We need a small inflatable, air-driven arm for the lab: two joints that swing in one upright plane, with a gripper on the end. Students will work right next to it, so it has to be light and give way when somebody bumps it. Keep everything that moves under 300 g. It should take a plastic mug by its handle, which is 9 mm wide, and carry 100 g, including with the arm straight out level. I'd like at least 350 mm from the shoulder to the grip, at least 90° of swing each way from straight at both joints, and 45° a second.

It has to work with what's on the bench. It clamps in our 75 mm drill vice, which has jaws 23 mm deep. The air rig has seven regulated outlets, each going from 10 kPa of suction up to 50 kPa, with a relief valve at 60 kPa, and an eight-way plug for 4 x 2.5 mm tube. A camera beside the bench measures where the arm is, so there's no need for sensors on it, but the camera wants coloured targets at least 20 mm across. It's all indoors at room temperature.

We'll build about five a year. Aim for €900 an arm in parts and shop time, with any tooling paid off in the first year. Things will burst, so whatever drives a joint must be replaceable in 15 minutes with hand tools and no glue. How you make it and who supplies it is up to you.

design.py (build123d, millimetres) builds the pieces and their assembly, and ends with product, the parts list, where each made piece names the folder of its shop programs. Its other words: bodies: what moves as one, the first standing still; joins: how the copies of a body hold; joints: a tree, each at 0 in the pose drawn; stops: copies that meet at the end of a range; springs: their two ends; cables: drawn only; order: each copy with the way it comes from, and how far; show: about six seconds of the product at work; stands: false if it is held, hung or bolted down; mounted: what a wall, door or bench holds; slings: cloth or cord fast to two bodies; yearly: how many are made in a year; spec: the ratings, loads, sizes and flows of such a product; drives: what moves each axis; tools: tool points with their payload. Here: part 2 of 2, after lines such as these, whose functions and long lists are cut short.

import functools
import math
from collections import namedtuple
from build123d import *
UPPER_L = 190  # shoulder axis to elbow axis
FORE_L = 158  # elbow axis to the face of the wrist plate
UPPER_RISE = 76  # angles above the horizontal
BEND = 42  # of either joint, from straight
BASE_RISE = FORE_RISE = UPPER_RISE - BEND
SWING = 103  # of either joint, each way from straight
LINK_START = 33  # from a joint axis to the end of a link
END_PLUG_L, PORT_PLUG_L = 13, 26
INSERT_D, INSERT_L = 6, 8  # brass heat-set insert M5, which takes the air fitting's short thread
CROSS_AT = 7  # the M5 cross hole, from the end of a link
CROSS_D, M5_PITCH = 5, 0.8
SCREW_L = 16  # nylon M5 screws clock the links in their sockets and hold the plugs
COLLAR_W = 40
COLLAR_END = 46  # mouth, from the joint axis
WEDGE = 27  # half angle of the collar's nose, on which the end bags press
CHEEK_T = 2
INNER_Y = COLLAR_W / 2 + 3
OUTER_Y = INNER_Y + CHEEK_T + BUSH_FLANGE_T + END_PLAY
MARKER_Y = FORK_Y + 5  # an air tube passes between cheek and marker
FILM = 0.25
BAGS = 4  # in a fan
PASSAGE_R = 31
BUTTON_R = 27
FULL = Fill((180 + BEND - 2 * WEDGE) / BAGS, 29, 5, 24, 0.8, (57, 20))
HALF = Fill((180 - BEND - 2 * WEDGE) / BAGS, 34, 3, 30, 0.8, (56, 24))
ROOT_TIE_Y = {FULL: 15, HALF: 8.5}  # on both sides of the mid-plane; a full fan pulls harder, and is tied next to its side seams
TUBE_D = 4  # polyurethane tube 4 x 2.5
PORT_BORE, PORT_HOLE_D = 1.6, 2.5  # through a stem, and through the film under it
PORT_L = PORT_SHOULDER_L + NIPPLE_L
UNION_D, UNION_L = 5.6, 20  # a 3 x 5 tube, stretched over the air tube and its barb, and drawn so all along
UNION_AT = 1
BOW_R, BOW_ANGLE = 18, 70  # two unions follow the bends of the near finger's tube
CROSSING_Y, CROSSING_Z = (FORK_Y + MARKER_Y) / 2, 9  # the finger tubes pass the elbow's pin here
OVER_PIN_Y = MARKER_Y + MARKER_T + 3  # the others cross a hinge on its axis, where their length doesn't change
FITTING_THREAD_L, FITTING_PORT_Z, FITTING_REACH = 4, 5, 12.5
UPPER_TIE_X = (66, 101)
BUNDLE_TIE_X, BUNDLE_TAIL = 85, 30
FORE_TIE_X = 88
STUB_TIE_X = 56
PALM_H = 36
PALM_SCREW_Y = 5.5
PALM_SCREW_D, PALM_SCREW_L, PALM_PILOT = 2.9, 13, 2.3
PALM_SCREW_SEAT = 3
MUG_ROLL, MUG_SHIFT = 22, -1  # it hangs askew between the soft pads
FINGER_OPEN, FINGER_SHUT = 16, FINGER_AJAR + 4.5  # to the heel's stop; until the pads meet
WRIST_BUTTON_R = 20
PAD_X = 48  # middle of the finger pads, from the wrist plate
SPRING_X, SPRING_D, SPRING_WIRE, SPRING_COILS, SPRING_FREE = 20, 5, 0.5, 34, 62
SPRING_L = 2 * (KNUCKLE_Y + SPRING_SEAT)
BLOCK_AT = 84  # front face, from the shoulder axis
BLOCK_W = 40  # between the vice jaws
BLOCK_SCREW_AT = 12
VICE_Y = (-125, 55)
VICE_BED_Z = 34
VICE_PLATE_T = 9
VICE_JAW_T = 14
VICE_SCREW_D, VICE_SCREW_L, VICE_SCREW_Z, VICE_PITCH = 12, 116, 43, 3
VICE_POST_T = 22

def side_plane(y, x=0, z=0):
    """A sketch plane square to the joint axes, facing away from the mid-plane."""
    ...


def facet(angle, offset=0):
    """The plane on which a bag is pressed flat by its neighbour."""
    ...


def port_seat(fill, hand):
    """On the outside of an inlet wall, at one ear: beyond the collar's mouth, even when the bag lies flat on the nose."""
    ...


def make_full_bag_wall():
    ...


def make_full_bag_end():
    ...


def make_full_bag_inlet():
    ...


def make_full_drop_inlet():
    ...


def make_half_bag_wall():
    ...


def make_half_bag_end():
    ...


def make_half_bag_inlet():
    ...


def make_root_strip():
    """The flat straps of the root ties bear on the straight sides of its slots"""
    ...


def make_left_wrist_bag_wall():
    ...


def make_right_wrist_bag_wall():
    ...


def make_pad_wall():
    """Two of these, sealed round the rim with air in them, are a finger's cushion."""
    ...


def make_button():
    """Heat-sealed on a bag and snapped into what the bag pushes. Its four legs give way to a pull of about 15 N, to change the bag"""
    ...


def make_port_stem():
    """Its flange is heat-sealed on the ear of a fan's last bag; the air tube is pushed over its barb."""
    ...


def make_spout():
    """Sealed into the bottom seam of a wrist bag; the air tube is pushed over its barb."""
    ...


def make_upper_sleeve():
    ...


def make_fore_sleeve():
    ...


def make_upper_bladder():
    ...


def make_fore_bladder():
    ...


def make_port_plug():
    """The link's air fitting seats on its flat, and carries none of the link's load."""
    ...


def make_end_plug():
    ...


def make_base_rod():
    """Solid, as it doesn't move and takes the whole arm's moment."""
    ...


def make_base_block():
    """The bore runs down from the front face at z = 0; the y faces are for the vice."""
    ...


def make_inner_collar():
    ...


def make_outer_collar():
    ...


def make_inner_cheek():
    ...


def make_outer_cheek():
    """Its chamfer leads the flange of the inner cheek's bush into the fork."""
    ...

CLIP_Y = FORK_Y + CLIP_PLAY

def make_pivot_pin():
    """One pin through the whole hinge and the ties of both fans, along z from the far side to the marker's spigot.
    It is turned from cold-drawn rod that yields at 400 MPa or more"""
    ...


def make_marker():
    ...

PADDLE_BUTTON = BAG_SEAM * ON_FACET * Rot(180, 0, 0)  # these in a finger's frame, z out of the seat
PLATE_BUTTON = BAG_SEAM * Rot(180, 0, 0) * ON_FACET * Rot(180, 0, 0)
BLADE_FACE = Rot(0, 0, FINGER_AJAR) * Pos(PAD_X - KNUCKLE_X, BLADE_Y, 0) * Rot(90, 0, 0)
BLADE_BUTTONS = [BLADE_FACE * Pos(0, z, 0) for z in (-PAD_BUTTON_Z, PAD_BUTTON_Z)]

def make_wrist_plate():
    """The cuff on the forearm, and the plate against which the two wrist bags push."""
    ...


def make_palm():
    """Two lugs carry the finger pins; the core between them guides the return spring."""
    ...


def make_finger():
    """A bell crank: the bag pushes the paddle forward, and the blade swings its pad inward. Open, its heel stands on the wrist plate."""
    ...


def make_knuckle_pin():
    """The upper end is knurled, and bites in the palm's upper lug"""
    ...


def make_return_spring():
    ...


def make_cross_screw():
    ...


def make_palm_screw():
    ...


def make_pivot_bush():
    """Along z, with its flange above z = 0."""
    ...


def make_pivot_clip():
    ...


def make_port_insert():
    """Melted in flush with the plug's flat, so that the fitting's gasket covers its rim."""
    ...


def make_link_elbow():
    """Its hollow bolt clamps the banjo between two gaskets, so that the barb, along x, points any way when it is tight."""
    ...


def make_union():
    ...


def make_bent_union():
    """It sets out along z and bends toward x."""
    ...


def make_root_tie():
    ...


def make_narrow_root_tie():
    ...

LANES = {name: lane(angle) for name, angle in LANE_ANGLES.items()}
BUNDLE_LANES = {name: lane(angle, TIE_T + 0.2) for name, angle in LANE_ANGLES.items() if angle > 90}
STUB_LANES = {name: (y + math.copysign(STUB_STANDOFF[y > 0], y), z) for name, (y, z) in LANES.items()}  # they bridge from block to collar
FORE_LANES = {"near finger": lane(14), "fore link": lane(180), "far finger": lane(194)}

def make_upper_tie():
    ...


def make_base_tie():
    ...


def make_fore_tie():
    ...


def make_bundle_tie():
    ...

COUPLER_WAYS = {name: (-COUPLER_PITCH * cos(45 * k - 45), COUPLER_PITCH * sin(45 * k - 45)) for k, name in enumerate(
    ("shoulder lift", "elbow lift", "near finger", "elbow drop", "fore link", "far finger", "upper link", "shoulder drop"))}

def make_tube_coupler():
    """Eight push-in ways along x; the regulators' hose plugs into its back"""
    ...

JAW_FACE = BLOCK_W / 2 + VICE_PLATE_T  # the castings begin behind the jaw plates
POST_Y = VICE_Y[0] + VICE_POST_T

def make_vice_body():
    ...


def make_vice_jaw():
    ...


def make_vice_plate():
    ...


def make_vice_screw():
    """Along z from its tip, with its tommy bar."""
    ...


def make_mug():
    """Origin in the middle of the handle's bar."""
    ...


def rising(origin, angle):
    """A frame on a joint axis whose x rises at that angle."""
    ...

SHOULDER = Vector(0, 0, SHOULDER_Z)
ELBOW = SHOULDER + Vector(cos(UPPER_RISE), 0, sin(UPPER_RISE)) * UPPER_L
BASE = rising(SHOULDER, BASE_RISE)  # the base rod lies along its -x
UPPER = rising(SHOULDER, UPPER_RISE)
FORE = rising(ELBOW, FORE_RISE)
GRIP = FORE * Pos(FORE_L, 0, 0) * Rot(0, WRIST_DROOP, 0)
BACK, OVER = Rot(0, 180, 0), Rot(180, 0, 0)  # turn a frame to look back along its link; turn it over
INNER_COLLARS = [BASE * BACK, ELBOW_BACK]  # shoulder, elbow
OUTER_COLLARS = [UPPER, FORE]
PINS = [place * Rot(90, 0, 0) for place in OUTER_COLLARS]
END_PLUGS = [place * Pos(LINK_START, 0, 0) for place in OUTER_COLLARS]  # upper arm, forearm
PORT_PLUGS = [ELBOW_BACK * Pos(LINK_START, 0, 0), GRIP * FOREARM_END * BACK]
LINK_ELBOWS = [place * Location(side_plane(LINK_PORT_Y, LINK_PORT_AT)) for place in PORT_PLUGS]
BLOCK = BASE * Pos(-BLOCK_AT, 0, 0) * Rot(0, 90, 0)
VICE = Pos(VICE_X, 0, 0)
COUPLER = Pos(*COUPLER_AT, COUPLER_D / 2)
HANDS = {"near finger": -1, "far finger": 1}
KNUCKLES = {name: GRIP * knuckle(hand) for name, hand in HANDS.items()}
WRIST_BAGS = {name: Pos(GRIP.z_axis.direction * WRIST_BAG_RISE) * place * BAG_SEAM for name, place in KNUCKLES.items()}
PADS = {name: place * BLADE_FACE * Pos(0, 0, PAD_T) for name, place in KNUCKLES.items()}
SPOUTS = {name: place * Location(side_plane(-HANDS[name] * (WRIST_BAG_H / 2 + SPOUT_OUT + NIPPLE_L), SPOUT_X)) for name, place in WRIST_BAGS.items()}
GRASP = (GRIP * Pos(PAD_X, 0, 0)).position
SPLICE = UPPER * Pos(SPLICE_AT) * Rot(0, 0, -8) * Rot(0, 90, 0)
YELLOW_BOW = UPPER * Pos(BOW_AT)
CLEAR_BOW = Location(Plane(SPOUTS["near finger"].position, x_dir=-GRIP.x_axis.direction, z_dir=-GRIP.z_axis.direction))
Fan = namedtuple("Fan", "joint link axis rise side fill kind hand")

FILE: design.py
FANS = {
    "shoulder lift": Fan("shoulder", "upper arm", SHOULDER, UPPER_RISE, -1, FULL, "Full", 1),
    "shoulder drop": Fan("shoulder", "upper arm", SHOULDER, UPPER_RISE, 1, HALF, "Half", 1),
    "elbow lift": Fan("elbow", "forearm", ELBOW, FORE_RISE, -1, HALF, "Half", 1),
    "elbow drop": Fan("elbow", "forearm", ELBOW, FORE_RISE, 1, FULL, "Full", -1),
}
LAST = 2 * BAGS - 1


def wall_place(fan, k):
    """Wall k of a fan's eight, counted from the link that it moves."""
    seam = rising(fan.axis, fan.rise + fan.side * (WEDGE + fan.fill.pitch * (k // 2 + 0.5)))
    return seam if (k % 2 == 1) == (fan.side > 0) else seam * OVER


def walls_of(fill, numbers):
    return [wall_place(fan, k) for fan in FANS.values() if fan.fill == fill for k in numbers]


def ties_of(fill):
    return [rising(fan.axis, fan.rise + fan.side * (WEDGE + fill.pitch * BAGS / 2)) * Pos(0, way * ROOT_TIE_Y[fill], 0) * Rot(-90 * fan.side, 0, 0)
            for fan in FANS.values() if fan.fill == fill for way in (-1, 1)]


def both_sides(frames, y):
    """Near side, then far side, of each frame; z looks outward."""
    return [frame * Location(side_plane(way * y)) for frame in frames for way in (-1, 1)]


def cross_hole(plug_place):
    return plug_place * Location(side_plane(COLLAR_W / 2, CROSS_AT))


ROD = INNER_COLLARS[0] * Pos(LINK_START, 0, 0)
SCREWED = [ROD, END_PLUGS[0], PORT_PLUGS[0], END_PLUGS[1], PORT_PLUGS[1]]
PORTS = {name: wall_place(fan, LAST) * Location(port_seat(fan.fill, fan.hand)) for name, fan in FANS.items()}
STRIPS = [wall_place(fan, k) * Pos(0, 0, FILM) for fan in FANS.values() for k in range(0, LAST, 2)]
FAN_BUTTONS, INLET_BUTTONS = [[wall_place(fan, k) * Location(facet(fan.fill.pitch / 2)) * Pos(BUTTON_R, 0) * OVER for fan in FANS.values()]
                              for k in (0, LAST)]
GRIP_BUTTONS = [place * button for place in KNUCKLES.values() for button in (PLATE_BUTTON, PADDLE_BUTTON, *BLADE_BUTTONS)]

if __name__ == "__main__":
    full_wall, full_end = make_full_bag_wall(), make_full_bag_end()
    half_wall, half_end, half_inlet = make_half_bag_wall(), make_half_bag_end(), make_half_bag_inlet()
    left_wall, right_wall, pad_wall = make_left_wrist_bag_wall(), make_right_wrist_bag_wall(), make_pad_wall()
    inner_collar, outer_collar, inner_cheek, outer_cheek = make_inner_collar(), make_outer_collar(), make_inner_cheek(), make_outer_cheek()
    pin, bush, clip, marker = make_pivot_pin(), make_pivot_bush(), make_pivot_clip(), make_marker()
    strip, wide_tie, narrow_tie, button = make_root_strip(), make_root_tie(), make_narrow_root_tie(), make_button()
    end_plug, port_plug, screw, insert, link_elbow = make_end_plug(), make_port_plug(), make_cross_screw(), make_port_insert(), make_link_elbow()
    stem, spout, union, bent_union = make_port_stem(), make_spout(), make_union(), make_bent_union()
    finger, knuckle_pin, palm_screw, upper_tie, jaw_plate = make_finger(), make_knuckle_pin(), make_palm_screw(), make_upper_tie(), make_vice_plate()
    assembly = Compound(children=[
        VICE * make_vice_body(),  # Vice body-1
        VICE * make_vice_jaw(),  # Vice jaw-1
        *[VICE * Pos(0, way * (BLOCK_W + VICE_PLATE_T) / 2, VICE_BED_Z) * jaw_plate for way in (-1, 1)],  # Vice plate
        VICE * Location(side_plane(-JAW_FACE - VICE_JAW_T + 6, 0, VICE_SCREW_Z)) * make_vice_screw(),  # Vice screw-1
        BLOCK * make_base_block(),  # Base block-1
        ROD * make_base_rod(),  # Base rod-1
        *[place * inner_collar for place in INNER_COLLARS],  # Inner collar
        *[place * outer_collar for place in OUTER_COLLARS],  # Outer collar
        *[place * inner_cheek for place in both_sides(INNER_COLLARS, INNER_Y)],  # Inner cheek
        *[place * outer_cheek for place in both_sides(OUTER_COLLARS, OUTER_Y)],  # Outer cheek
        *[place * bush for place in both_sides(INNER_COLLARS, INNER_Y + CHEEK_T)],  # Pivot bush
        *[place * pin for place in PINS],  # Pivot pin
        *[place * clip for place in both_sides(OUTER_COLLARS, CLIP_Y)],  # Pivot clip
        PINS[0] * Pos(0, 0, MARKER_Y) * marker,  # Shoulder marker-1
        PINS[1] * Pos(0, 0, MARKER_Y) * marker,  # Elbow marker-1
        END_PLUGS[0] * make_upper_sleeve(),  # Upper sleeve-1
        END_PLUGS[0] * Pos(END_PLUG_L, 0, 0) * make_upper_bladder(),  # Upper bladder-1
        END_PLUGS[1] * make_fore_sleeve(),  # Fore sleeve-1
        END_PLUGS[1] * Pos(END_PLUG_L, 0, 0) * make_fore_bladder(),  # Fore bladder-1
        *[place * end_plug for place in END_PLUGS],  # End plug
        *[place * port_plug for place in PORT_PLUGS],  # Port plug
        *[place * screw for place in (BLOCK * Location(side_plane(BLOCK_W / 2, 0, -BLOCK_SCREW_AT)), *map(cross_hole, SCREWED))],  # Cross screw
        *[place * insert for place in LINK_ELBOWS],  # Port insert
        *[place * link_elbow for place in LINK_ELBOWS],  # Link elbow
        *[place * full_wall for place in walls_of(FULL, range(1, LAST))],  # Full bag wall
        *[place * half_wall for place in walls_of(HALF, range(1, LAST))],  # Half bag wall
        *[place * full_end for place in walls_of(FULL, [0])],  # Full bag end
        *[place * half_end for place in walls_of(HALF, [0])],  # Half bag end
        *[place * half_inlet for place in walls_of(HALF, [LAST])],  # Half bag inlet
        wall_place(FANS["shoulder lift"], LAST) * make_full_bag_inlet(),  # Full bag inlet-1
        wall_place(FANS["elbow drop"], LAST) * make_full_drop_inlet(),  # Full drop inlet-1
        *[place * strip for place in STRIPS],  # Root strip
        *[place * wide_tie for place in ties_of(FULL)],  # Root tie
        *[place * narrow_tie for place in ties_of(HALF)],  # Narrow root tie
        *[place * stem for place in PORTS.values()],  # Port stem
        *[place * union for place in (*[port * Pos(0, 0, UNION_AT) for port in PORTS.values()], SPLICE)],  # White union
        YELLOW_BOW * bent_union,  # Yellow union-1
        CLEAR_BOW * bent_union,  # Clear union-1
        *[place * button for place in FAN_BUTTONS + GRIP_BUTTONS + INLET_BUTTONS],  # Button
        GRIP * make_wrist_plate(),  # Wrist plate-1
        GRIP * make_palm(),  # Palm-1
        *[GRIP * Pos(-PALM_SCREW_SEAT, y, 0) * Rot(0, -90, 0) * palm_screw for y in (-PALM_SCREW_Y, PALM_SCREW_Y)],  # Palm screw
        *[place * finger for place in KNUCKLES.values()],  # Finger
        *[place * Pos(0, 0, -PALM_H / 2) * knuckle_pin for place in KNUCKLES.values()],  # Knuckle pin
        GRIP * Pos(SPRING_X, SPRING_L / 2, 0) * Rot(90, 0, 0) * make_return_spring(),  # Return spring-1
        WRIST_BAGS["near finger"] * left_wall,  # Left wrist bag wall-1
        WRIST_BAGS["near finger"] * OVER * right_wall,  # Right wrist bag wall-1
        WRIST_BAGS["far finger"] * right_wall,  # Right wrist bag wall-2
        WRIST_BAGS["far finger"] * OVER * left_wall,  # Left wrist bag wall-2
        *[place * spout for place in SPOUTS.values()],  # Spout
        *[place * turn * pad_wall for place in PADS.values() for turn in (OVER, Location())],  # Pad wall
        BASE * Pos(-STUB_TIE_X, 0, 0) * make_base_tie(),  # Base tie-1
        *[UPPER * Pos(x, 0, 0) * upper_tie for x in UPPER_TIE_X],  # Upper tie
        UPPER * Pos(BUNDLE_TIE_X, 0, 0) * make_bundle_tie(),  # Bundle tie-1
        FORE * Pos(FORE_TIE_X, 0, 0) * make_fore_tie(),  # Fore tie-1
        COUPLER * make_tube_coupler(),  # Tube coupler-1
        Pos(GRASP) * Pos(0, MUG_SHIFT, 0) * Rot(MUG_ROLL, 0, 0) * make_mug(),  # Mug-1
    ])


# ================================================================ product
def made(name, material, finish, **more):
    return {name: {"folder": name.lower().replace(" ", "_"), "material": material, "finish": finish, **more}}


def male(d, pitch, start, end):
    return [{"male": True, "d": d, "pitch": pitch, "from": [0, 0, start], "to": [0, 0, end]}]


FILM_PIECES = ("Full bag wall", "Full bag end", "Full bag inlet", "Full drop inlet", "Half bag wall", "Half bag end", "Half bag inlet",
               "Left wrist bag wall", "Right wrist bag wall", "Pad wall", "Upper bladder", "Fore bladder")
VICE_NAME = "drill press vice 75 mm"
TIE = {"material": "pa66", "finish": "natural white nylon", "flexible": True}
UNION = {"bought": f"silicone tube 3 x 5, {UNION_L} long", "material": "silicone", "grams": 0.3}
pieces = {
    **{name: entry for film in FILM_PIECES for name, entry in made(film, "LDPE", "clear", flexible=True).items()},
    **made("Root strip", "HDPE", "translucent white plastic"),
    **made("Upper sleeve", "PET", "translucent grey plastic", flexible=True),
    **made("Fore sleeve", "PET", "translucent grey plastic", flexible=True),
    **made("End plug", "HDPE", "light grey plastic"),
    **made("Port plug", "HDPE", "light grey plastic"),
    **made("Base rod", "PVC", "grey plastic"),
    **made("Base block", "acetal (POM)", "white plastic"),
    **made("Inner collar", "PA12", "#4a4541 plastic"),
    **made("Outer collar", "PA12", "#4a4541 plastic"),
    **made("Inner cheek", "PC", "clear"),
    **made("Outer cheek", "PC", "clear"),
    **made("Pivot pin", "stainless steel 303", "stainless steel"),
    "Shoulder marker": {"folder": "marker", "material": "acrylic", "finish": "#2f5aa8 plastic"},
    "Elbow marker": {"folder": "marker", "material": "acrylic", "finish": "#dc2446 plastic"},
    **made("Button", "HDPE", "white plastic"),
    **made("Port stem", "HDPE", "white plastic"),
    **made("Spout", "HDPE", "#e6dfc8 plastic"),
    **made("Wrist plate", "resin", "clear"),
    **made("Palm", "PA12", "#efd2a0 plastic"),
    **made("Finger", "resin", "clear"),
    **made("Knuckle pin", "brass C360", "brass"),
    **made("Return spring", "stainless steel 304", "stainless steel"),
    "Cross screw": {"bought": f"ISO7045 M5x{SCREW_L}", "material": "PA6", "finish": "white plastic"},
    "Palm screw": {"bought": f"TAPPING {PALM_SCREW_D}x{PALM_SCREW_L}"},
    "Port insert": {"bought": f"INSERT M5x{INSERT_L}"},
    "Pivot clip": {"bought": "DIN6799 3.2"},
    "Pivot bush": {"bought": "flanged plain bush 4 x 5.5 x 4, flange 9.5, plastic", "material": "filled pa6 with solid lubricant",
                   "finish": "dark grey plastic", "grams": 0.12},
    "Link elbow": {"bought": "miniature barbed banjo elbow M5 for 4 x 2.5 tube, with gaskets", "material": "brass", "finish": "nickel", "grams": 3.5,
                   "threads": male(CROSS_D, M5_PITCH, -FITTING_THREAD_L, 0)},
    "White union": {**UNION, "finish": "#f4f2ea rubber"},
    "Yellow union": {**UNION, "finish": "#e0c018 rubber"},
    "Clear union": {**UNION, "finish": "clear"},
    **{name: {"bought": "outside-serrated cable tie 3.6 x 140, nylon, 180 N", "grams": 0.3, **TIE} for name in ("Root tie", "Narrow root tie")},
    "Base tie": {"bought": "cable tie 2.5 x 200, nylon, 80 N", "grams": 0.5, **TIE},
    **{name: {"bought": "cable tie 2.5 x 160, nylon, 80 N", "grams": 0.4, **TIE} for name in ("Upper tie", "Bundle tie", "Fore tie")},
    "Tube coupler": {"bought": "8-way multi-connector plug for 4 mm air tube", "material": "PBT-GF30", "finish": "light grey plastic", "grams": 28},
    "Vice body": {"bought": VICE_NAME, "material": "cast iron", "finish": "#23272c paint", "grams": 3300,
                  "threads": [{"male": False, "d": VICE_SCREW_D, "pitch": VICE_PITCH, "from": [0, VICE_Y[0], VICE_SCREW_Z],
                               "to": [0, POST_Y, VICE_SCREW_Z]}]},
    "Vice jaw": {"bought": VICE_NAME, "material": "cast iron", "finish": "#23272c paint", "grams": 190},
    "Vice plate": {"bought": VICE_NAME, "material": "steel C45", "finish": "#5a5648 paint", "grams": 120},
    "Vice screw": {"bought": VICE_NAME, "material": "steel C45", "finish": "blackened steel", "grams": 150,
                   "threads": male(VICE_SCREW_D, VICE_PITCH, VICE_SCREW_L - 2 * VICE_POST_T, VICE_SCREW_L - 10)},
    "Mug": {"bought": "plastic mug 250 ml", "material": "PP", "finish": "#2c1a16 plastic", "grams": 42, "prop": True},
}


def copies(piece, *numbers):
    return [f"{piece}-{n}" for n in numbers]


def spot(frame, *point):
    return [round(v, 2) for v in (frame * Pos(*point)).position]


def way(frame, *direction):
    return [round(v, 4) for v in ((frame * Pos(*direction)).position - frame.position).normalized()]


def of_its_kind(name):
    """How many fans of the same fill come before this one."""
    return [other for other in FANS if FANS[other].fill == FANS[name].fill].index(name)


def walls(name):
    """The copies of a fan's eight walls, from the link that it moves to the inlet."""
    fan, before = FANS[name], of_its_kind(name)
    inner = copies(f"{fan.kind} bag wall", *range(before * (LAST - 1) + 1, (before + 1) * (LAST - 1) + 1))
    return [f"{fan.kind} bag end-{before + 1}", *inner, f"{fan.kind} bag inlet-{before + 1}" if fan.hand > 0 else "Full drop inlet-1"]


def strips(name):
    first = BAGS * list(FANS).index(name) + 1
    return copies("Root strip", *range(first, first + BAGS))


def ties(name):
    return copies("Root tie" if FANS[name].fill == FULL else "Narrow root tie", 2 * of_its_kind(name) + 1, 2 * of_its_kind(name) + 2)


def port(name):
    """Stem and union of a fan's inlet."""
    n = list(FANS).index(name) + 1
    return [f"Port stem-{n}", f"White union-{n}"]


def inlet_button(name):
    """It keeps a fan's last bag on the inner collar, and the port next to its tube's tie, when the fan is drawn flat."""
    return f"Button-{len(FAN_BUTTONS + GRIP_BUTTONS) + list(FANS).index(name) + 1}"


def bag(name, k):
    """Bag k of a fan. The last carries the port."""
    return [*walls(name)[2 * k - 2:2 * k], strips(name)[k - 1], *(port(name) if k == BAGS else [])]


def buttons(name):
    """A finger's buttons: in the wrist plate, in the paddle, and two in the blade."""
    first = len(FANS) + 4 * list(HANDS).index(name) + 1
    return copies("Button", *range(first, first + 4))


def link_body(name, n, joint):
    """What turns with the outer collar of joint n."""
    return [f"Outer collar-{n}", f"{name} sleeve-1", f"{name} bladder-1", f"End plug-{n}", f"Port plug-{n}", f"Port insert-{n}", f"Link elbow-{n}",
            *(copy for piece in ("Outer cheek", "Button") for copy in copies(piece, 2 * n - 1, 2 * n)), *copies("Cross screw", 2 * n + 1, 2 * n + 2),
            *bag(f"{joint} lift", 1), *bag(f"{joint} drop", 1)]


WORLD = Location()
AXIS = [0, -1, 0]  # a positive turn raises the link
FRONT_WALL = {"near finger": "Left wrist bag wall-1", "far finger": "Right wrist bag wall-2"}
REAR_WALL = {"near finger": "Right wrist bag wall-1", "far finger": "Left wrist bag wall-2"}
FREE_BAGS = range(2, BAGS + 1)  # bags that swing on their root strips

# A hinge's pin floats between its clips, and is listed with its bushes and the root ties.
bodies = {
    "base": ["Vice body-1", inlet_button("shoulder lift"), inlet_button("shoulder drop")],
    "upper arm": [*link_body("Upper", 1, "shoulder"), "Inner collar-2", "Pivot pin-2", "Elbow marker-1", *copies("Pivot clip", 3, 4),
                  *copies("Inner cheek", 3, 4), *copies("Pivot bush", 3, 4), *ties("elbow lift"), *ties("elbow drop"),
                  inlet_button("elbow lift"), inlet_button("elbow drop"),
                  *copies("Upper tie", 1, 2), "Bundle tie-1", "White union-5", "Yellow union-1"],
    "forearm": [*link_body("Fore", 2, "elbow"), "Fore tie-1", "Wrist plate-1", "Palm-1", *copies("Palm screw", 1, 2), *copies("Knuckle pin", 1, 2),
                "Return spring-1", *REAR_WALL.values(), *copies("Spout", 1, 2), "Clear union-1", *[buttons(name)[0] for name in HANDS]],
    "near finger": ["Finger-1", FRONT_WALL["near finger"], *buttons("near finger")[1:], *copies("Pad wall", 1, 2), "Mug-1"],
    "far finger": ["Finger-2", FRONT_WALL["far finger"], *buttons("far finger")[1:], *copies("Pad wall", 3, 4)],
    **{f"{name} bag {k}": bag(name, k) for name in FANS for k in FREE_BAGS},
}

DRIVING_WALL = {"shoulder": walls("shoulder lift")[1], "elbow": walls("elbow drop")[1], **FRONT_WALL}
# Between the joint's stops each of a fan's four bags swells from 6 to 57 degrees, and stays sealed to its neighbours round the passage.
BAG_SWELL, BAG_FLATTEN = 20, 0.4  # degrees; share of the pitch


def bag_shares(turn):
    """The bags of a fan share their air, so they take even shares of their joint's turn."""
    return {f"{name} bag {k}": round(-fan.side * turn[fan.joint] / len(FREE_BAGS), 2) for name, fan in FANS.items() if fan.joint in turn
            for k in FREE_BAGS}


def room_for(name):
    """A bag swells as its joint gives way and the opposite fan flattens."""
    turn = {FANS[name].joint: -FANS[name].side * BAG_SWELL}
    return {**turn, **{other: share for other, share in bag_shares(turn).items() if not other.startswith(name)}}


joints = [
    {"name": "shoulder", "type": "hinge", "on": "base", "moves": "upper arm", "at": list(SHOULDER), "axis": AXIS,
     "range": [-SWING - BEND, SWING - BEND], "flexes": DRIVING_WALL["shoulder"]},
    {"name": "elbow", "type": "hinge", "on": "upper arm", "moves": "forearm", "at": list(ELBOW), "axis": AXIS,
     "range": [BEND - SWING, BEND + SWING], "flexes": DRIVING_WALL["elbow"]},
    *[{"name": name, "type": "hinge", "on": "forearm", "moves": name, "at": spot(place, 0, 0, 0), "axis": way(place, 0, 0, 1),
       "range": [-FINGER_SHUT, FINGER_OPEN], "flexes": DRIVING_WALL[name]} for name, place in KNUCKLES.items()],
    *[{"name": f"{name} bag {k}", "type": "hinge", "on": fan.link if k == 2 else f"{name} bag {k - 1}", "moves": f"{name} bag {k}",
       "at": list(fan.axis), "axis": [0, -fan.side, 0], "range": [-round(BAG_FLATTEN * fan.fill.pitch), BAG_SWELL],
       "after": room_for(name), "flexes": walls(name)[2 * k - 2]}
      for name, fan in FANS.items() for k in FREE_BAGS],
]

# Welds are heat seals of polyethylene to polyethylene, made in a jig that locates the pieces; glue is epoxy.
joins = [
    *[[f"{kind} cheek-{n}", f"{kind} collar-{(n + 1) // 2}", "glue"] for kind in ("Inner", "Outer") for n in (1, 2, 3, 4)],
    *[[f"Pivot bush-{n}", f"Inner cheek-{n}", "press"] for n in (1, 2, 3, 4)],
    *[[f"Pivot clip-{n}", f"Pivot pin-{(n + 1) // 2}", "snap"] for n in (1, 2, 3, 4)],
    ["Shoulder marker-1", "Pivot pin-1", "glue"], ["Elbow marker-1", "Pivot pin-2", "glue"],
    ["Base rod-1", "Base block-1", "press"], ["Base rod-1", "Inner collar-1", "glue"],
    ["Upper sleeve-1", "Outer collar-1", "glue"], ["Upper sleeve-1", "Inner collar-2", "glue"],
    ["Fore sleeve-1", "Outer collar-2", "glue"], ["Fore sleeve-1", "Wrist plate-1", "glue"],
    *[[f"Port insert-{n}", f"Port plug-{n}", "press"] for n in (1, 2)],
    *[[f"{kind} plug-{n}", f"{link} bladder-1", "weld"] for kind in ("End", "Port") for n, link in enumerate(("Upper", "Fore"), 1)],
    *[join for n, name in enumerate(FANS, 1) for join in (
        *[[a, b, "weld"] for a, b in (*zip(walls(name), walls(name)[1:]), *zip(strips(name), walls(name)[::2]))],
        [f"Button-{n}", walls(name)[0], "weld"], [f"Button-{n}", f"Outer collar-{(n + 1) // 2}", "snap"],
        [inlet_button(name), walls(name)[LAST], "weld"], [inlet_button(name), f"Inner collar-{(n + 1) // 2}", "snap"],
        [port(name)[0], walls(name)[LAST], "weld"], [*port(name)[::-1], "press"],
        *[[tie, held, "tie"] for tie in ties(name) for held in (walls(name)[1], f"Pivot pin-{(n + 1) // 2}")])],
    *[join for n, name in enumerate(HANDS, 1) for join in (
        [FRONT_WALL[name], REAR_WALL[name], "weld"], [f"Spout-{n}", REAR_WALL[name], "weld"], [f"Spout-{n}", FRONT_WALL[name], "weld"],
        *[[button, film, "weld"]
          for button, film in zip(buttons(name), [REAR_WALL[name], FRONT_WALL[name], *copies("Pad wall", 2 * n - 1, 2 * n - 1)])],
        *[[button, seat, "snap"] for button, seat in zip(buttons(name), ["Wrist plate-1", *copies("Finger", n, n, n)])],
        [f"Pad wall-{2 * n - 1}", f"Pad wall-{2 * n}", "weld"], [f"Knuckle pin-{n}", "Palm-1", "press"])],
    ["Base tie-1", "Base rod-1", "tie"], ["Upper tie-1", "Upper sleeve-1", "tie"], ["Upper tie-2", "Upper sleeve-1", "tie"],
    ["Fore tie-1", "Fore sleeve-1", "tie"],
]


def at(body, frame, point, heading=None):
    return [body, spot(frame, *point)] + ([way(frame, *heading)] if heading else [])


def on_upper(point, heading=None):
    return at("upper arm", UPPER, point, heading)


def onto_port(name, body):
    """Through the union, to the barb."""
    return [at(body, PORTS[name], (0, 0, z), (0, 0, -1)) for z in (UNION_AT + UNION_L, PORT_L)]


def round_bow(body, frame, sense):
    """Through a bent union, from its start (sense 1) or toward it (-1)."""
    turns = [frame * Pos(BOW_R, 0, 0) * Rot(0, BOW_ANGLE * k / 2, 0) for k in range(3)]
    return [at(body, turn, (-BOW_R, 0, 0), (0, 0, sense)) for turn in turns[::sense]]


def from_coupler(name):
    return at("base", COUPLER, (0, *COUPLER_WAYS[name]), (1, 0, 0))


def up_the_arm(name, over_vice):
    """From the coupler past the block and over the shoulder's pin, to the last tie of the upper arm."""
    y, z = STUB_LANES[name]
    ties_passed = [(UPPER_TIE_X[0], *LANES[name]), *([(BUNDLE_TIE_X, *BUNDLE_LANES[name])] if y > 0 else []), (UPPER_TIE_X[1], *LANES[name])]
    return [from_coupler(name), at("base", WORLD, over_vice), at("base", BASE, (-BLOCK_AT - 10, y, z)),
            at("base", BASE, (-STUB_TIE_X, y, z), (1, 0, 0)),
            at("base", BASE * Rot(0, -BEND / 2, 0), (0, math.copysign(OVER_PIN_Y, y), z - 1.5 * TUBE_D), (1, 0, 0)),
            on_upper((LINK_START, math.copysign(CROSSING_Y + 1, y), z)),
            *[on_upper(point, (1, 0, 0)) for point in ties_passed]]


def past_the_elbow(name, y, z):
    """Past the elbow's pin and the forearm's collar, to the tie."""
    return [at("upper arm", rising(ELBOW, UPPER_RISE - BEND / 2), (0, y, z), (1, 0, 0) if y > 0 else (1, 0, -0.6)),
            at("forearm", FORE, (LINK_START + 3, math.copysign(CROSSING_Y + 0.5, y), FORE_LANES[name][1] + 4)),
            at("forearm", FORE, (FORE_TIE_X, *FORE_LANES[name]), (1, 0, 0))]


def onto_elbow(body, n):
    return at(body, LINK_ELBOWS[n], (FITTING_REACH, 0, FITTING_PORT_Z), (-1, 0, 0))


# No electric part rides on the arm. The controller stands apart: a PC with a web camera, an 8-channel 0 to 5 V output board
# and seven electro-pneumatic regulators on 24 V, 1 A, fed by a compressor through a filter and a 60 kPa relief valve.
# The regulators exhaust into an ejector that holds -10 kPa, so that an idle bag is drawn flat and needn't be crushed (that takes 4 kPa).
# The camera follows the two markers, which give the shoulder's angle, and the tan palm, which gives the elbow's.
# The stop button shuts the supply valve and vents the fans through throttles
# Eight 4 x 2.5 tubes leave the coupler:
#   shoulder lift, shoulder drop, elbow lift, elbow drop   up to 50 kPa, each to the inlet of its fan; the elbow's two bow out from their
#                                                          last tie, and are 5 mm longer than the fully opened fan asks
#   upper link, fore link                                  30 kPa, each behind a check valve of its own, to its link elbow
#   near finger, far finger                                up to 50 kPa, each to the spout of its wrist bag; the loops are their slack
routes = [
    [from_coupler("shoulder lift"), at("base", WORLD, (-135, -52, 58)), at("base", WORLD, (-80, -42, 70)), *onto_port("shoulder lift", "base")],
    [from_coupler("shoulder drop"), at("base", WORLD, (-165, 18, 58)), at("base", WORLD, (-105, 44, 78)), *onto_port("shoulder drop", "base")],
    [*up_the_arm("elbow lift", (-135, -38, 58))[:-1], on_upper((87, -29, -7)), on_upper((99, -43, -5)), on_upper((115, -42, -3)),
     *onto_port("elbow lift", "upper arm")],
    [*up_the_arm("elbow drop", (-140, -27, 68))[:-1], on_upper((UPPER_TIE_X[1], *LANES["elbow drop"]), (1, -0.35, 0)),
     on_upper((115, -32, 14), (0.5, -0.6, 1.4)),
     *onto_port("elbow drop", "upper arm")],
    [*up_the_arm("upper link", (-148, 24, 64)), onto_elbow("upper arm", 0)],
    [*up_the_arm("fore link", (-152, 8, 76)), on_upper((UPPER_L - COLLAR_END, 25, 13)),
     *past_the_elbow("fore link", OVER_PIN_Y, CROSSING_Z), onto_elbow("forearm", 1)],
    [*up_the_arm("near finger", (-138, -33, 63)), *[at("upper arm", SPLICE, (0, 0, z), (0, 0, 1)) for z in (0, UNION_L)],
     *round_bow("upper arm", YELLOW_BOW, 1),
     *past_the_elbow("near finger", -CROSSING_Y, CROSSING_Z),
     *[at("forearm", FORE, point) for point in ((103, -21, -6), (111, -25, -26), (120, -29, -45))],
     *round_bow("forearm", CLEAR_BOW, -1)],
    [*up_the_arm("far finger", (-150, 15, 70)), on_upper((UPPER_L - COLLAR_END, 27, 8)), *past_the_elbow("far finger", CROSSING_Y, CROSSING_Z - 2),
     *[at("forearm", FORE, point) for point in ((103, 16, -12), (111, 12, -30), (122, 10, -50), (140, 20, -59))],
     at("forearm", SPOUTS["far finger"], (0, 0, 0), (0, 0, -1))],
]


def put(copy, frame=None, direction=(0, 0, 1), travel=30):
    return {"put": copy if isinstance(copy, list) else [copy], **({"from": way(frame, *direction), "travel": travel} if frame else {})}


def group(name, *steps):
    return {"group": name, "steps": list(steps)}


def collar_steps(kind, n):
    """The bushes are pressed into the inner cheeks before these are glued on."""
    sides = dict(zip((2 * n - 1, 2 * n), both_sides((INNER_COLLARS if kind == "Inner" else OUTER_COLLARS)[n - 1:n], INNER_Y)))
    bushed = [group(f"bushed cheek {k}", put(f"Inner cheek-{k}"), put(f"Pivot bush-{k}", side, travel=10))
              for k, side in sides.items() if kind == "Inner"]
    cheeks = [put(f"@bushed cheek {k}" if bushed else f"Outer cheek-{k}", side, travel=10) for k, side in sides.items()]
    return [*bushed, group(f"{kind} hinge half {n}", put(f"{kind} collar-{n}"), *cheeks)]


def link_steps(name, n, far_end):
    """The sleeve's ends are glued into their sockets, in a V-block that holds both hinges parallel."""
    end, ported = END_PLUGS[n - 1], PORT_PLUGS[n - 1]
    return [put(f"{name} bladder-1"), put(f"End plug-{n}", end, (-1, 0, 0)), put(f"@ported plug {n}", ported, (-1, 0, 0)),
            put(f"{name} sleeve-1", end, (-1, 0, 0), 140),
            put(f"@Outer hinge half {n}", end, (-1, 0, 0)), put(f"Cross screw-{2 * n + 1}", end, (0, 1, 0)),
            put(far_end, ported, (-1, 0, 0)), put(f"Cross screw-{2 * n + 2}", ported, (0, 1, 0)), put(f"Link elbow-{n}", ported, (0, 1, 0)),
            *[put(f"@{fan} fan", FAN_BUTTONS[k], travel=80) for k, fan in list(enumerate(FANS))[2 * n - 2:2 * n]]]


def pivot_steps(n, link, marker):
    """The link goes over the inner cheeks with its empty fans folded back; one pin then takes the hinge and the four ties,
    and the last bags' buttons are pressed into the inner collar. To change a fan, this is undone."""
    frame, pin = OUTER_COLLARS[n - 1], PINS[n - 1]
    return [put(f"@{link}", INNER_COLLARS[n - 1], (-1, 0, 0), 80),
            group(f"{link} pin", put(f"Pivot pin-{n}"), put(f"Pivot clip-{2 * n - 1}", frame, (-1, 0, 0), 10), put(marker, pin, travel=10)),
            put(f"@{link} pin", pin, travel=70), put(f"Pivot clip-{2 * n}", frame, (-1, 0, 0), 10)]


def fan_steps(name):
    """Buttons, strips, port and the ring seals round the passages come first, while the sealing jaws reach both sides; the rims are sealed last."""
    fan, film, (stem, union), n = FANS[name], walls(name), port(name), list(FANS).index(name)
    firsts = range(1, LAST, 2)
    rooted = [group(f"{name} wall {2 * k}", put(film[2 * k]), put(strip, wall_place(fan, 2 * k), travel=10)) for k, strip in enumerate(strips(name))]
    end = group(f"{name} end", put(f"Button-{n + 1}"), put(f"@{name} wall 0", FAN_BUTTONS[n]))
    pairs = [group(f"{name} pair {k}", put(film[k]),
                   put(f"@{name} wall {k + 1}", wall_place(fan, k) * Location(facet(fan.fill.pitch / 2)))) for k in firsts]
    inlet = group(f"{name} inlet", put(film[LAST]), put(inlet_button(name), INLET_BUTTONS[n], (0, 0, -1)),
                  put(stem, PORTS[name]), put(union, PORTS[name]))
    rims = [put(f"@{name} end"), *[put(f"@{name} pair {k}", wall_place(fan, k)) for k in firsts], put(f"@{name} inlet", wall_place(fan, LAST))]
    return [*rooted, end, *pairs, inlet, group(f"{name} fan", *rims, *[{"put": [tie], "in_place": "threaded"} for tie in ties(name)])]


def finger_steps(name):
    n, (in_plate, in_paddle, *in_blade) = list(HANDS).index(name) + 1, buttons(name)
    plate, paddle, blade = [KNUCKLES[name] * seat for seat in (PLATE_BUTTON, PADDLE_BUTTON, BLADE_FACE)]
    return [group(f"{name} pad", put(f"Pad wall-{2 * n - 1}"), put(in_blade, blade, (0, 0, -1)), put(f"Pad wall-{2 * n}", blade)),
            group(f"{name} front", put(FRONT_WALL[name]), put(in_paddle, paddle, (0, 0, -1))),
            group(f"{name} bag", put(REAR_WALL[name]), put(in_plate, plate, (0, 0, -1)), put(f"Spout-{n}", WRIST_BAGS[name]),
                  put(f"@{name} front", WRIST_BAGS[name])),
            group(f"{name} lever", put(f"Finger-{n}"), put(f"@{name} pad", blade, travel=10), put(f"@{name} bag", paddle, travel=10))]

order = [
    put(["Vice body-1", "Vice jaw-1", "Vice plate-1", "Vice plate-2", "Vice screw-1"]), put("Tube coupler-1", WORLD),
    *[step for kind in ("Inner", "Outer") for n in (1, 2) for step in collar_steps(kind, n)],
    group("base", put("Base block-1"), put("Base rod-1", BASE, (1, 0, 0)), put("Cross screw-1", BASE, (0, 1, 0)),
          put("@Inner hinge half 1", BASE, (1, 0, 0)), put("Cross screw-2", BASE, (0, 1, 0))),
    put("@base", WORLD, travel=40),
    *[step for name in FANS for step in fan_steps(name)],
    *[group(f"ported plug {n}", put(f"Port plug-{n}"), put(f"Port insert-{n}", place, travel=10)) for n, place in enumerate(LINK_ELBOWS, 1)],
    group("upper arm", *link_steps("Upper", 1, "@Inner hinge half 2")), *pivot_steps(1, "upper arm", "Shoulder marker-1"),
    *[step for name in HANDS for step in finger_steps(name)],
    group("gripper", put("Wrist plate-1"), put("Palm-1", GRIP, (1, 0, 0)), put(copies("Palm screw", 1, 2), GRIP, (-1, 0, 0)),
          put("Return spring-1", GRIP, (0, -1, 0), 40),
          *[step for n, (name, place) in enumerate(KNUCKLES.items(), 1) for step in (
              put(f"@{name} lever", place, (1, 0, 0), 60), put(f"Knuckle pin-{n}", GRIP, travel=60))]),
    group("forearm", *link_steps("Fore", 2, "@gripper")), *pivot_steps(2, "forearm", "Elbow marker-1"),
    *[{"put": [union], "in_place": "threaded"} for union in ("White union-5", "Yellow union-1", "Clear union-1")],
    *[{"put": [tie], "in_place": "tied"} for tie in ("Base tie-1", "Upper tie-1", "Upper tie-2", "Bundle tie-1", "Fore tie-1")],
    put("Mug-1", WORLD, (1, 0, 0), 50),
]


def pose(shoulder, elbow, seconds, near=0, far=0):
    turn = {"shoulder": shoulder, "elbow": elbow}
    return {"move": {**turn, "near finger": near, "far finger": far, **bag_shares(turn)}, "seconds": seconds}


# A fan's torque falls as it opens. In N m at 40 kPa, for film in tension whose end bags bear on the collars' noses alone,
# and with the other fan drawn flat:
#   degrees a bag                  21     31.5 (joint straight)   42     48     57 (at the stop)
#   shoulder lift, elbow drop      2.2    1.5                     0.65   0.3    0.09
#   elbow lift, shoulder drop      1.85   0.93                    0.4    0.23   0.07
# A wrist bag at 50 kPa gives 1.5 as drawn, 0.9 where the pads touch a 9 mm handle, and 0.6 once the handle has sunk into them.
# "rated" lies under what the lifting fan gives with the joint straight, "peak" under the same at 50 kPa. Each drive is two whole fans,
# or a whole wrist bag; "by" names one wall and what it pushes against
product = {
    "name": "Inflatable two-joint arm with film bag actuators",
    "yearly": 5,
    "pieces": pieces,
    "bodies": bodies,
    "joins": joins,
    "joints": joints,
    "slings": [[tie, "base" if fan.joint == "shoulder" else "upper arm", fan.link] for name, fan in FANS.items() for tie in ties(name)],
    "stops": [*[{"joint": joint["name"], "at": end, "between": [f"Inner cheek-{2 * n}", f"Outer collar-{n}"]}
                for n, joint in enumerate(joints[:2], 1) for end in joint["range"]],
              *[{"joint": name, "at": FINGER_OPEN, "between": [f"Finger-{n}", "Wrist plate-1"]} for n, name in enumerate(HANDS, 1)]],
    "drives": [
        {"joint": "shoulder", "by": ["Inner collar-1", DRIVING_WALL["shoulder"]], "rated": 1.1, "peak": 1.5, "speed": 45},
        {"joint": "elbow", "by": ["Inner collar-2", DRIVING_WALL["elbow"]], "rated": 0.75, "peak": 1.1, "speed": 45},
        *[{"joint": name, "by": [REAR_WALL[name], FRONT_WALL[name]], "rated": 0.6, "peak": 0.7, "speed": 45} for name in HANDS],
    ],
    "tools": [{"on": "Palm-1", "at": spot(GRIP, PAD_X, 0, 0), "payload_kg": 0.1}],
    "springs": [{"copy": "Return spring-1", "from": ["near finger", spot(GRIP, SPRING_X, -SPRING_L / 2, 0)],
                 "to": ["far finger", spot(GRIP, SPRING_X, SPRING_L / 2, 0)]}],
    "cables": [{"d": TUBE_D, "finish": "clear", "through": route} for route in routes],
    "order": order,
    "show": [pose(-48, 48, 1.2), pose(-48, 48, 0.4, far=14), pose(-48, 48, 0.4), pose(12, -22, 1.5), pose(12, -22, 0.3, near=6, far=-6),
             pose(12, -22, 0.4, near=-6, far=6), pose(-20, -24, 1), pose(0, 0, 0.8)],
    "stands": False,
    "mounted": ["Vice body-1"],
    "spec": {
        "grams": 4375,  # an estimate: 275 for the moving arm, 220 for its base, 3880 for the vice
        "flows": [
            *[{"of": "air", "bar": 0.5, "in": spot(PORTS[name], 0, 0, PORT_L - 2), "out": spot(wall_place(fan, 0), PASSAGE_R, 0, 0),
               "bore": PORT_BORE} for name, fan in FANS.items()],
            *[{"of": "air", "bar": 0.5, "in": spot(SPOUTS[name], 0, 0, -2), "out": spot(WRIST_BAGS[name], WRIST_BUTTON_R, 0, 0),
               "bore": PORT_BORE} for name in HANDS],
            *[{"of": "air", "bar": 0.3, "in": spot(fitting, FITTING_REACH - 1, 0, FITTING_PORT_Z), "out": spot(link, FORE_L / 2, 0, 0),
               "bore": PORT_BORE}
              for fitting, link in zip(LINK_ELBOWS, OUTER_COLLARS)],
        ],
    },
}
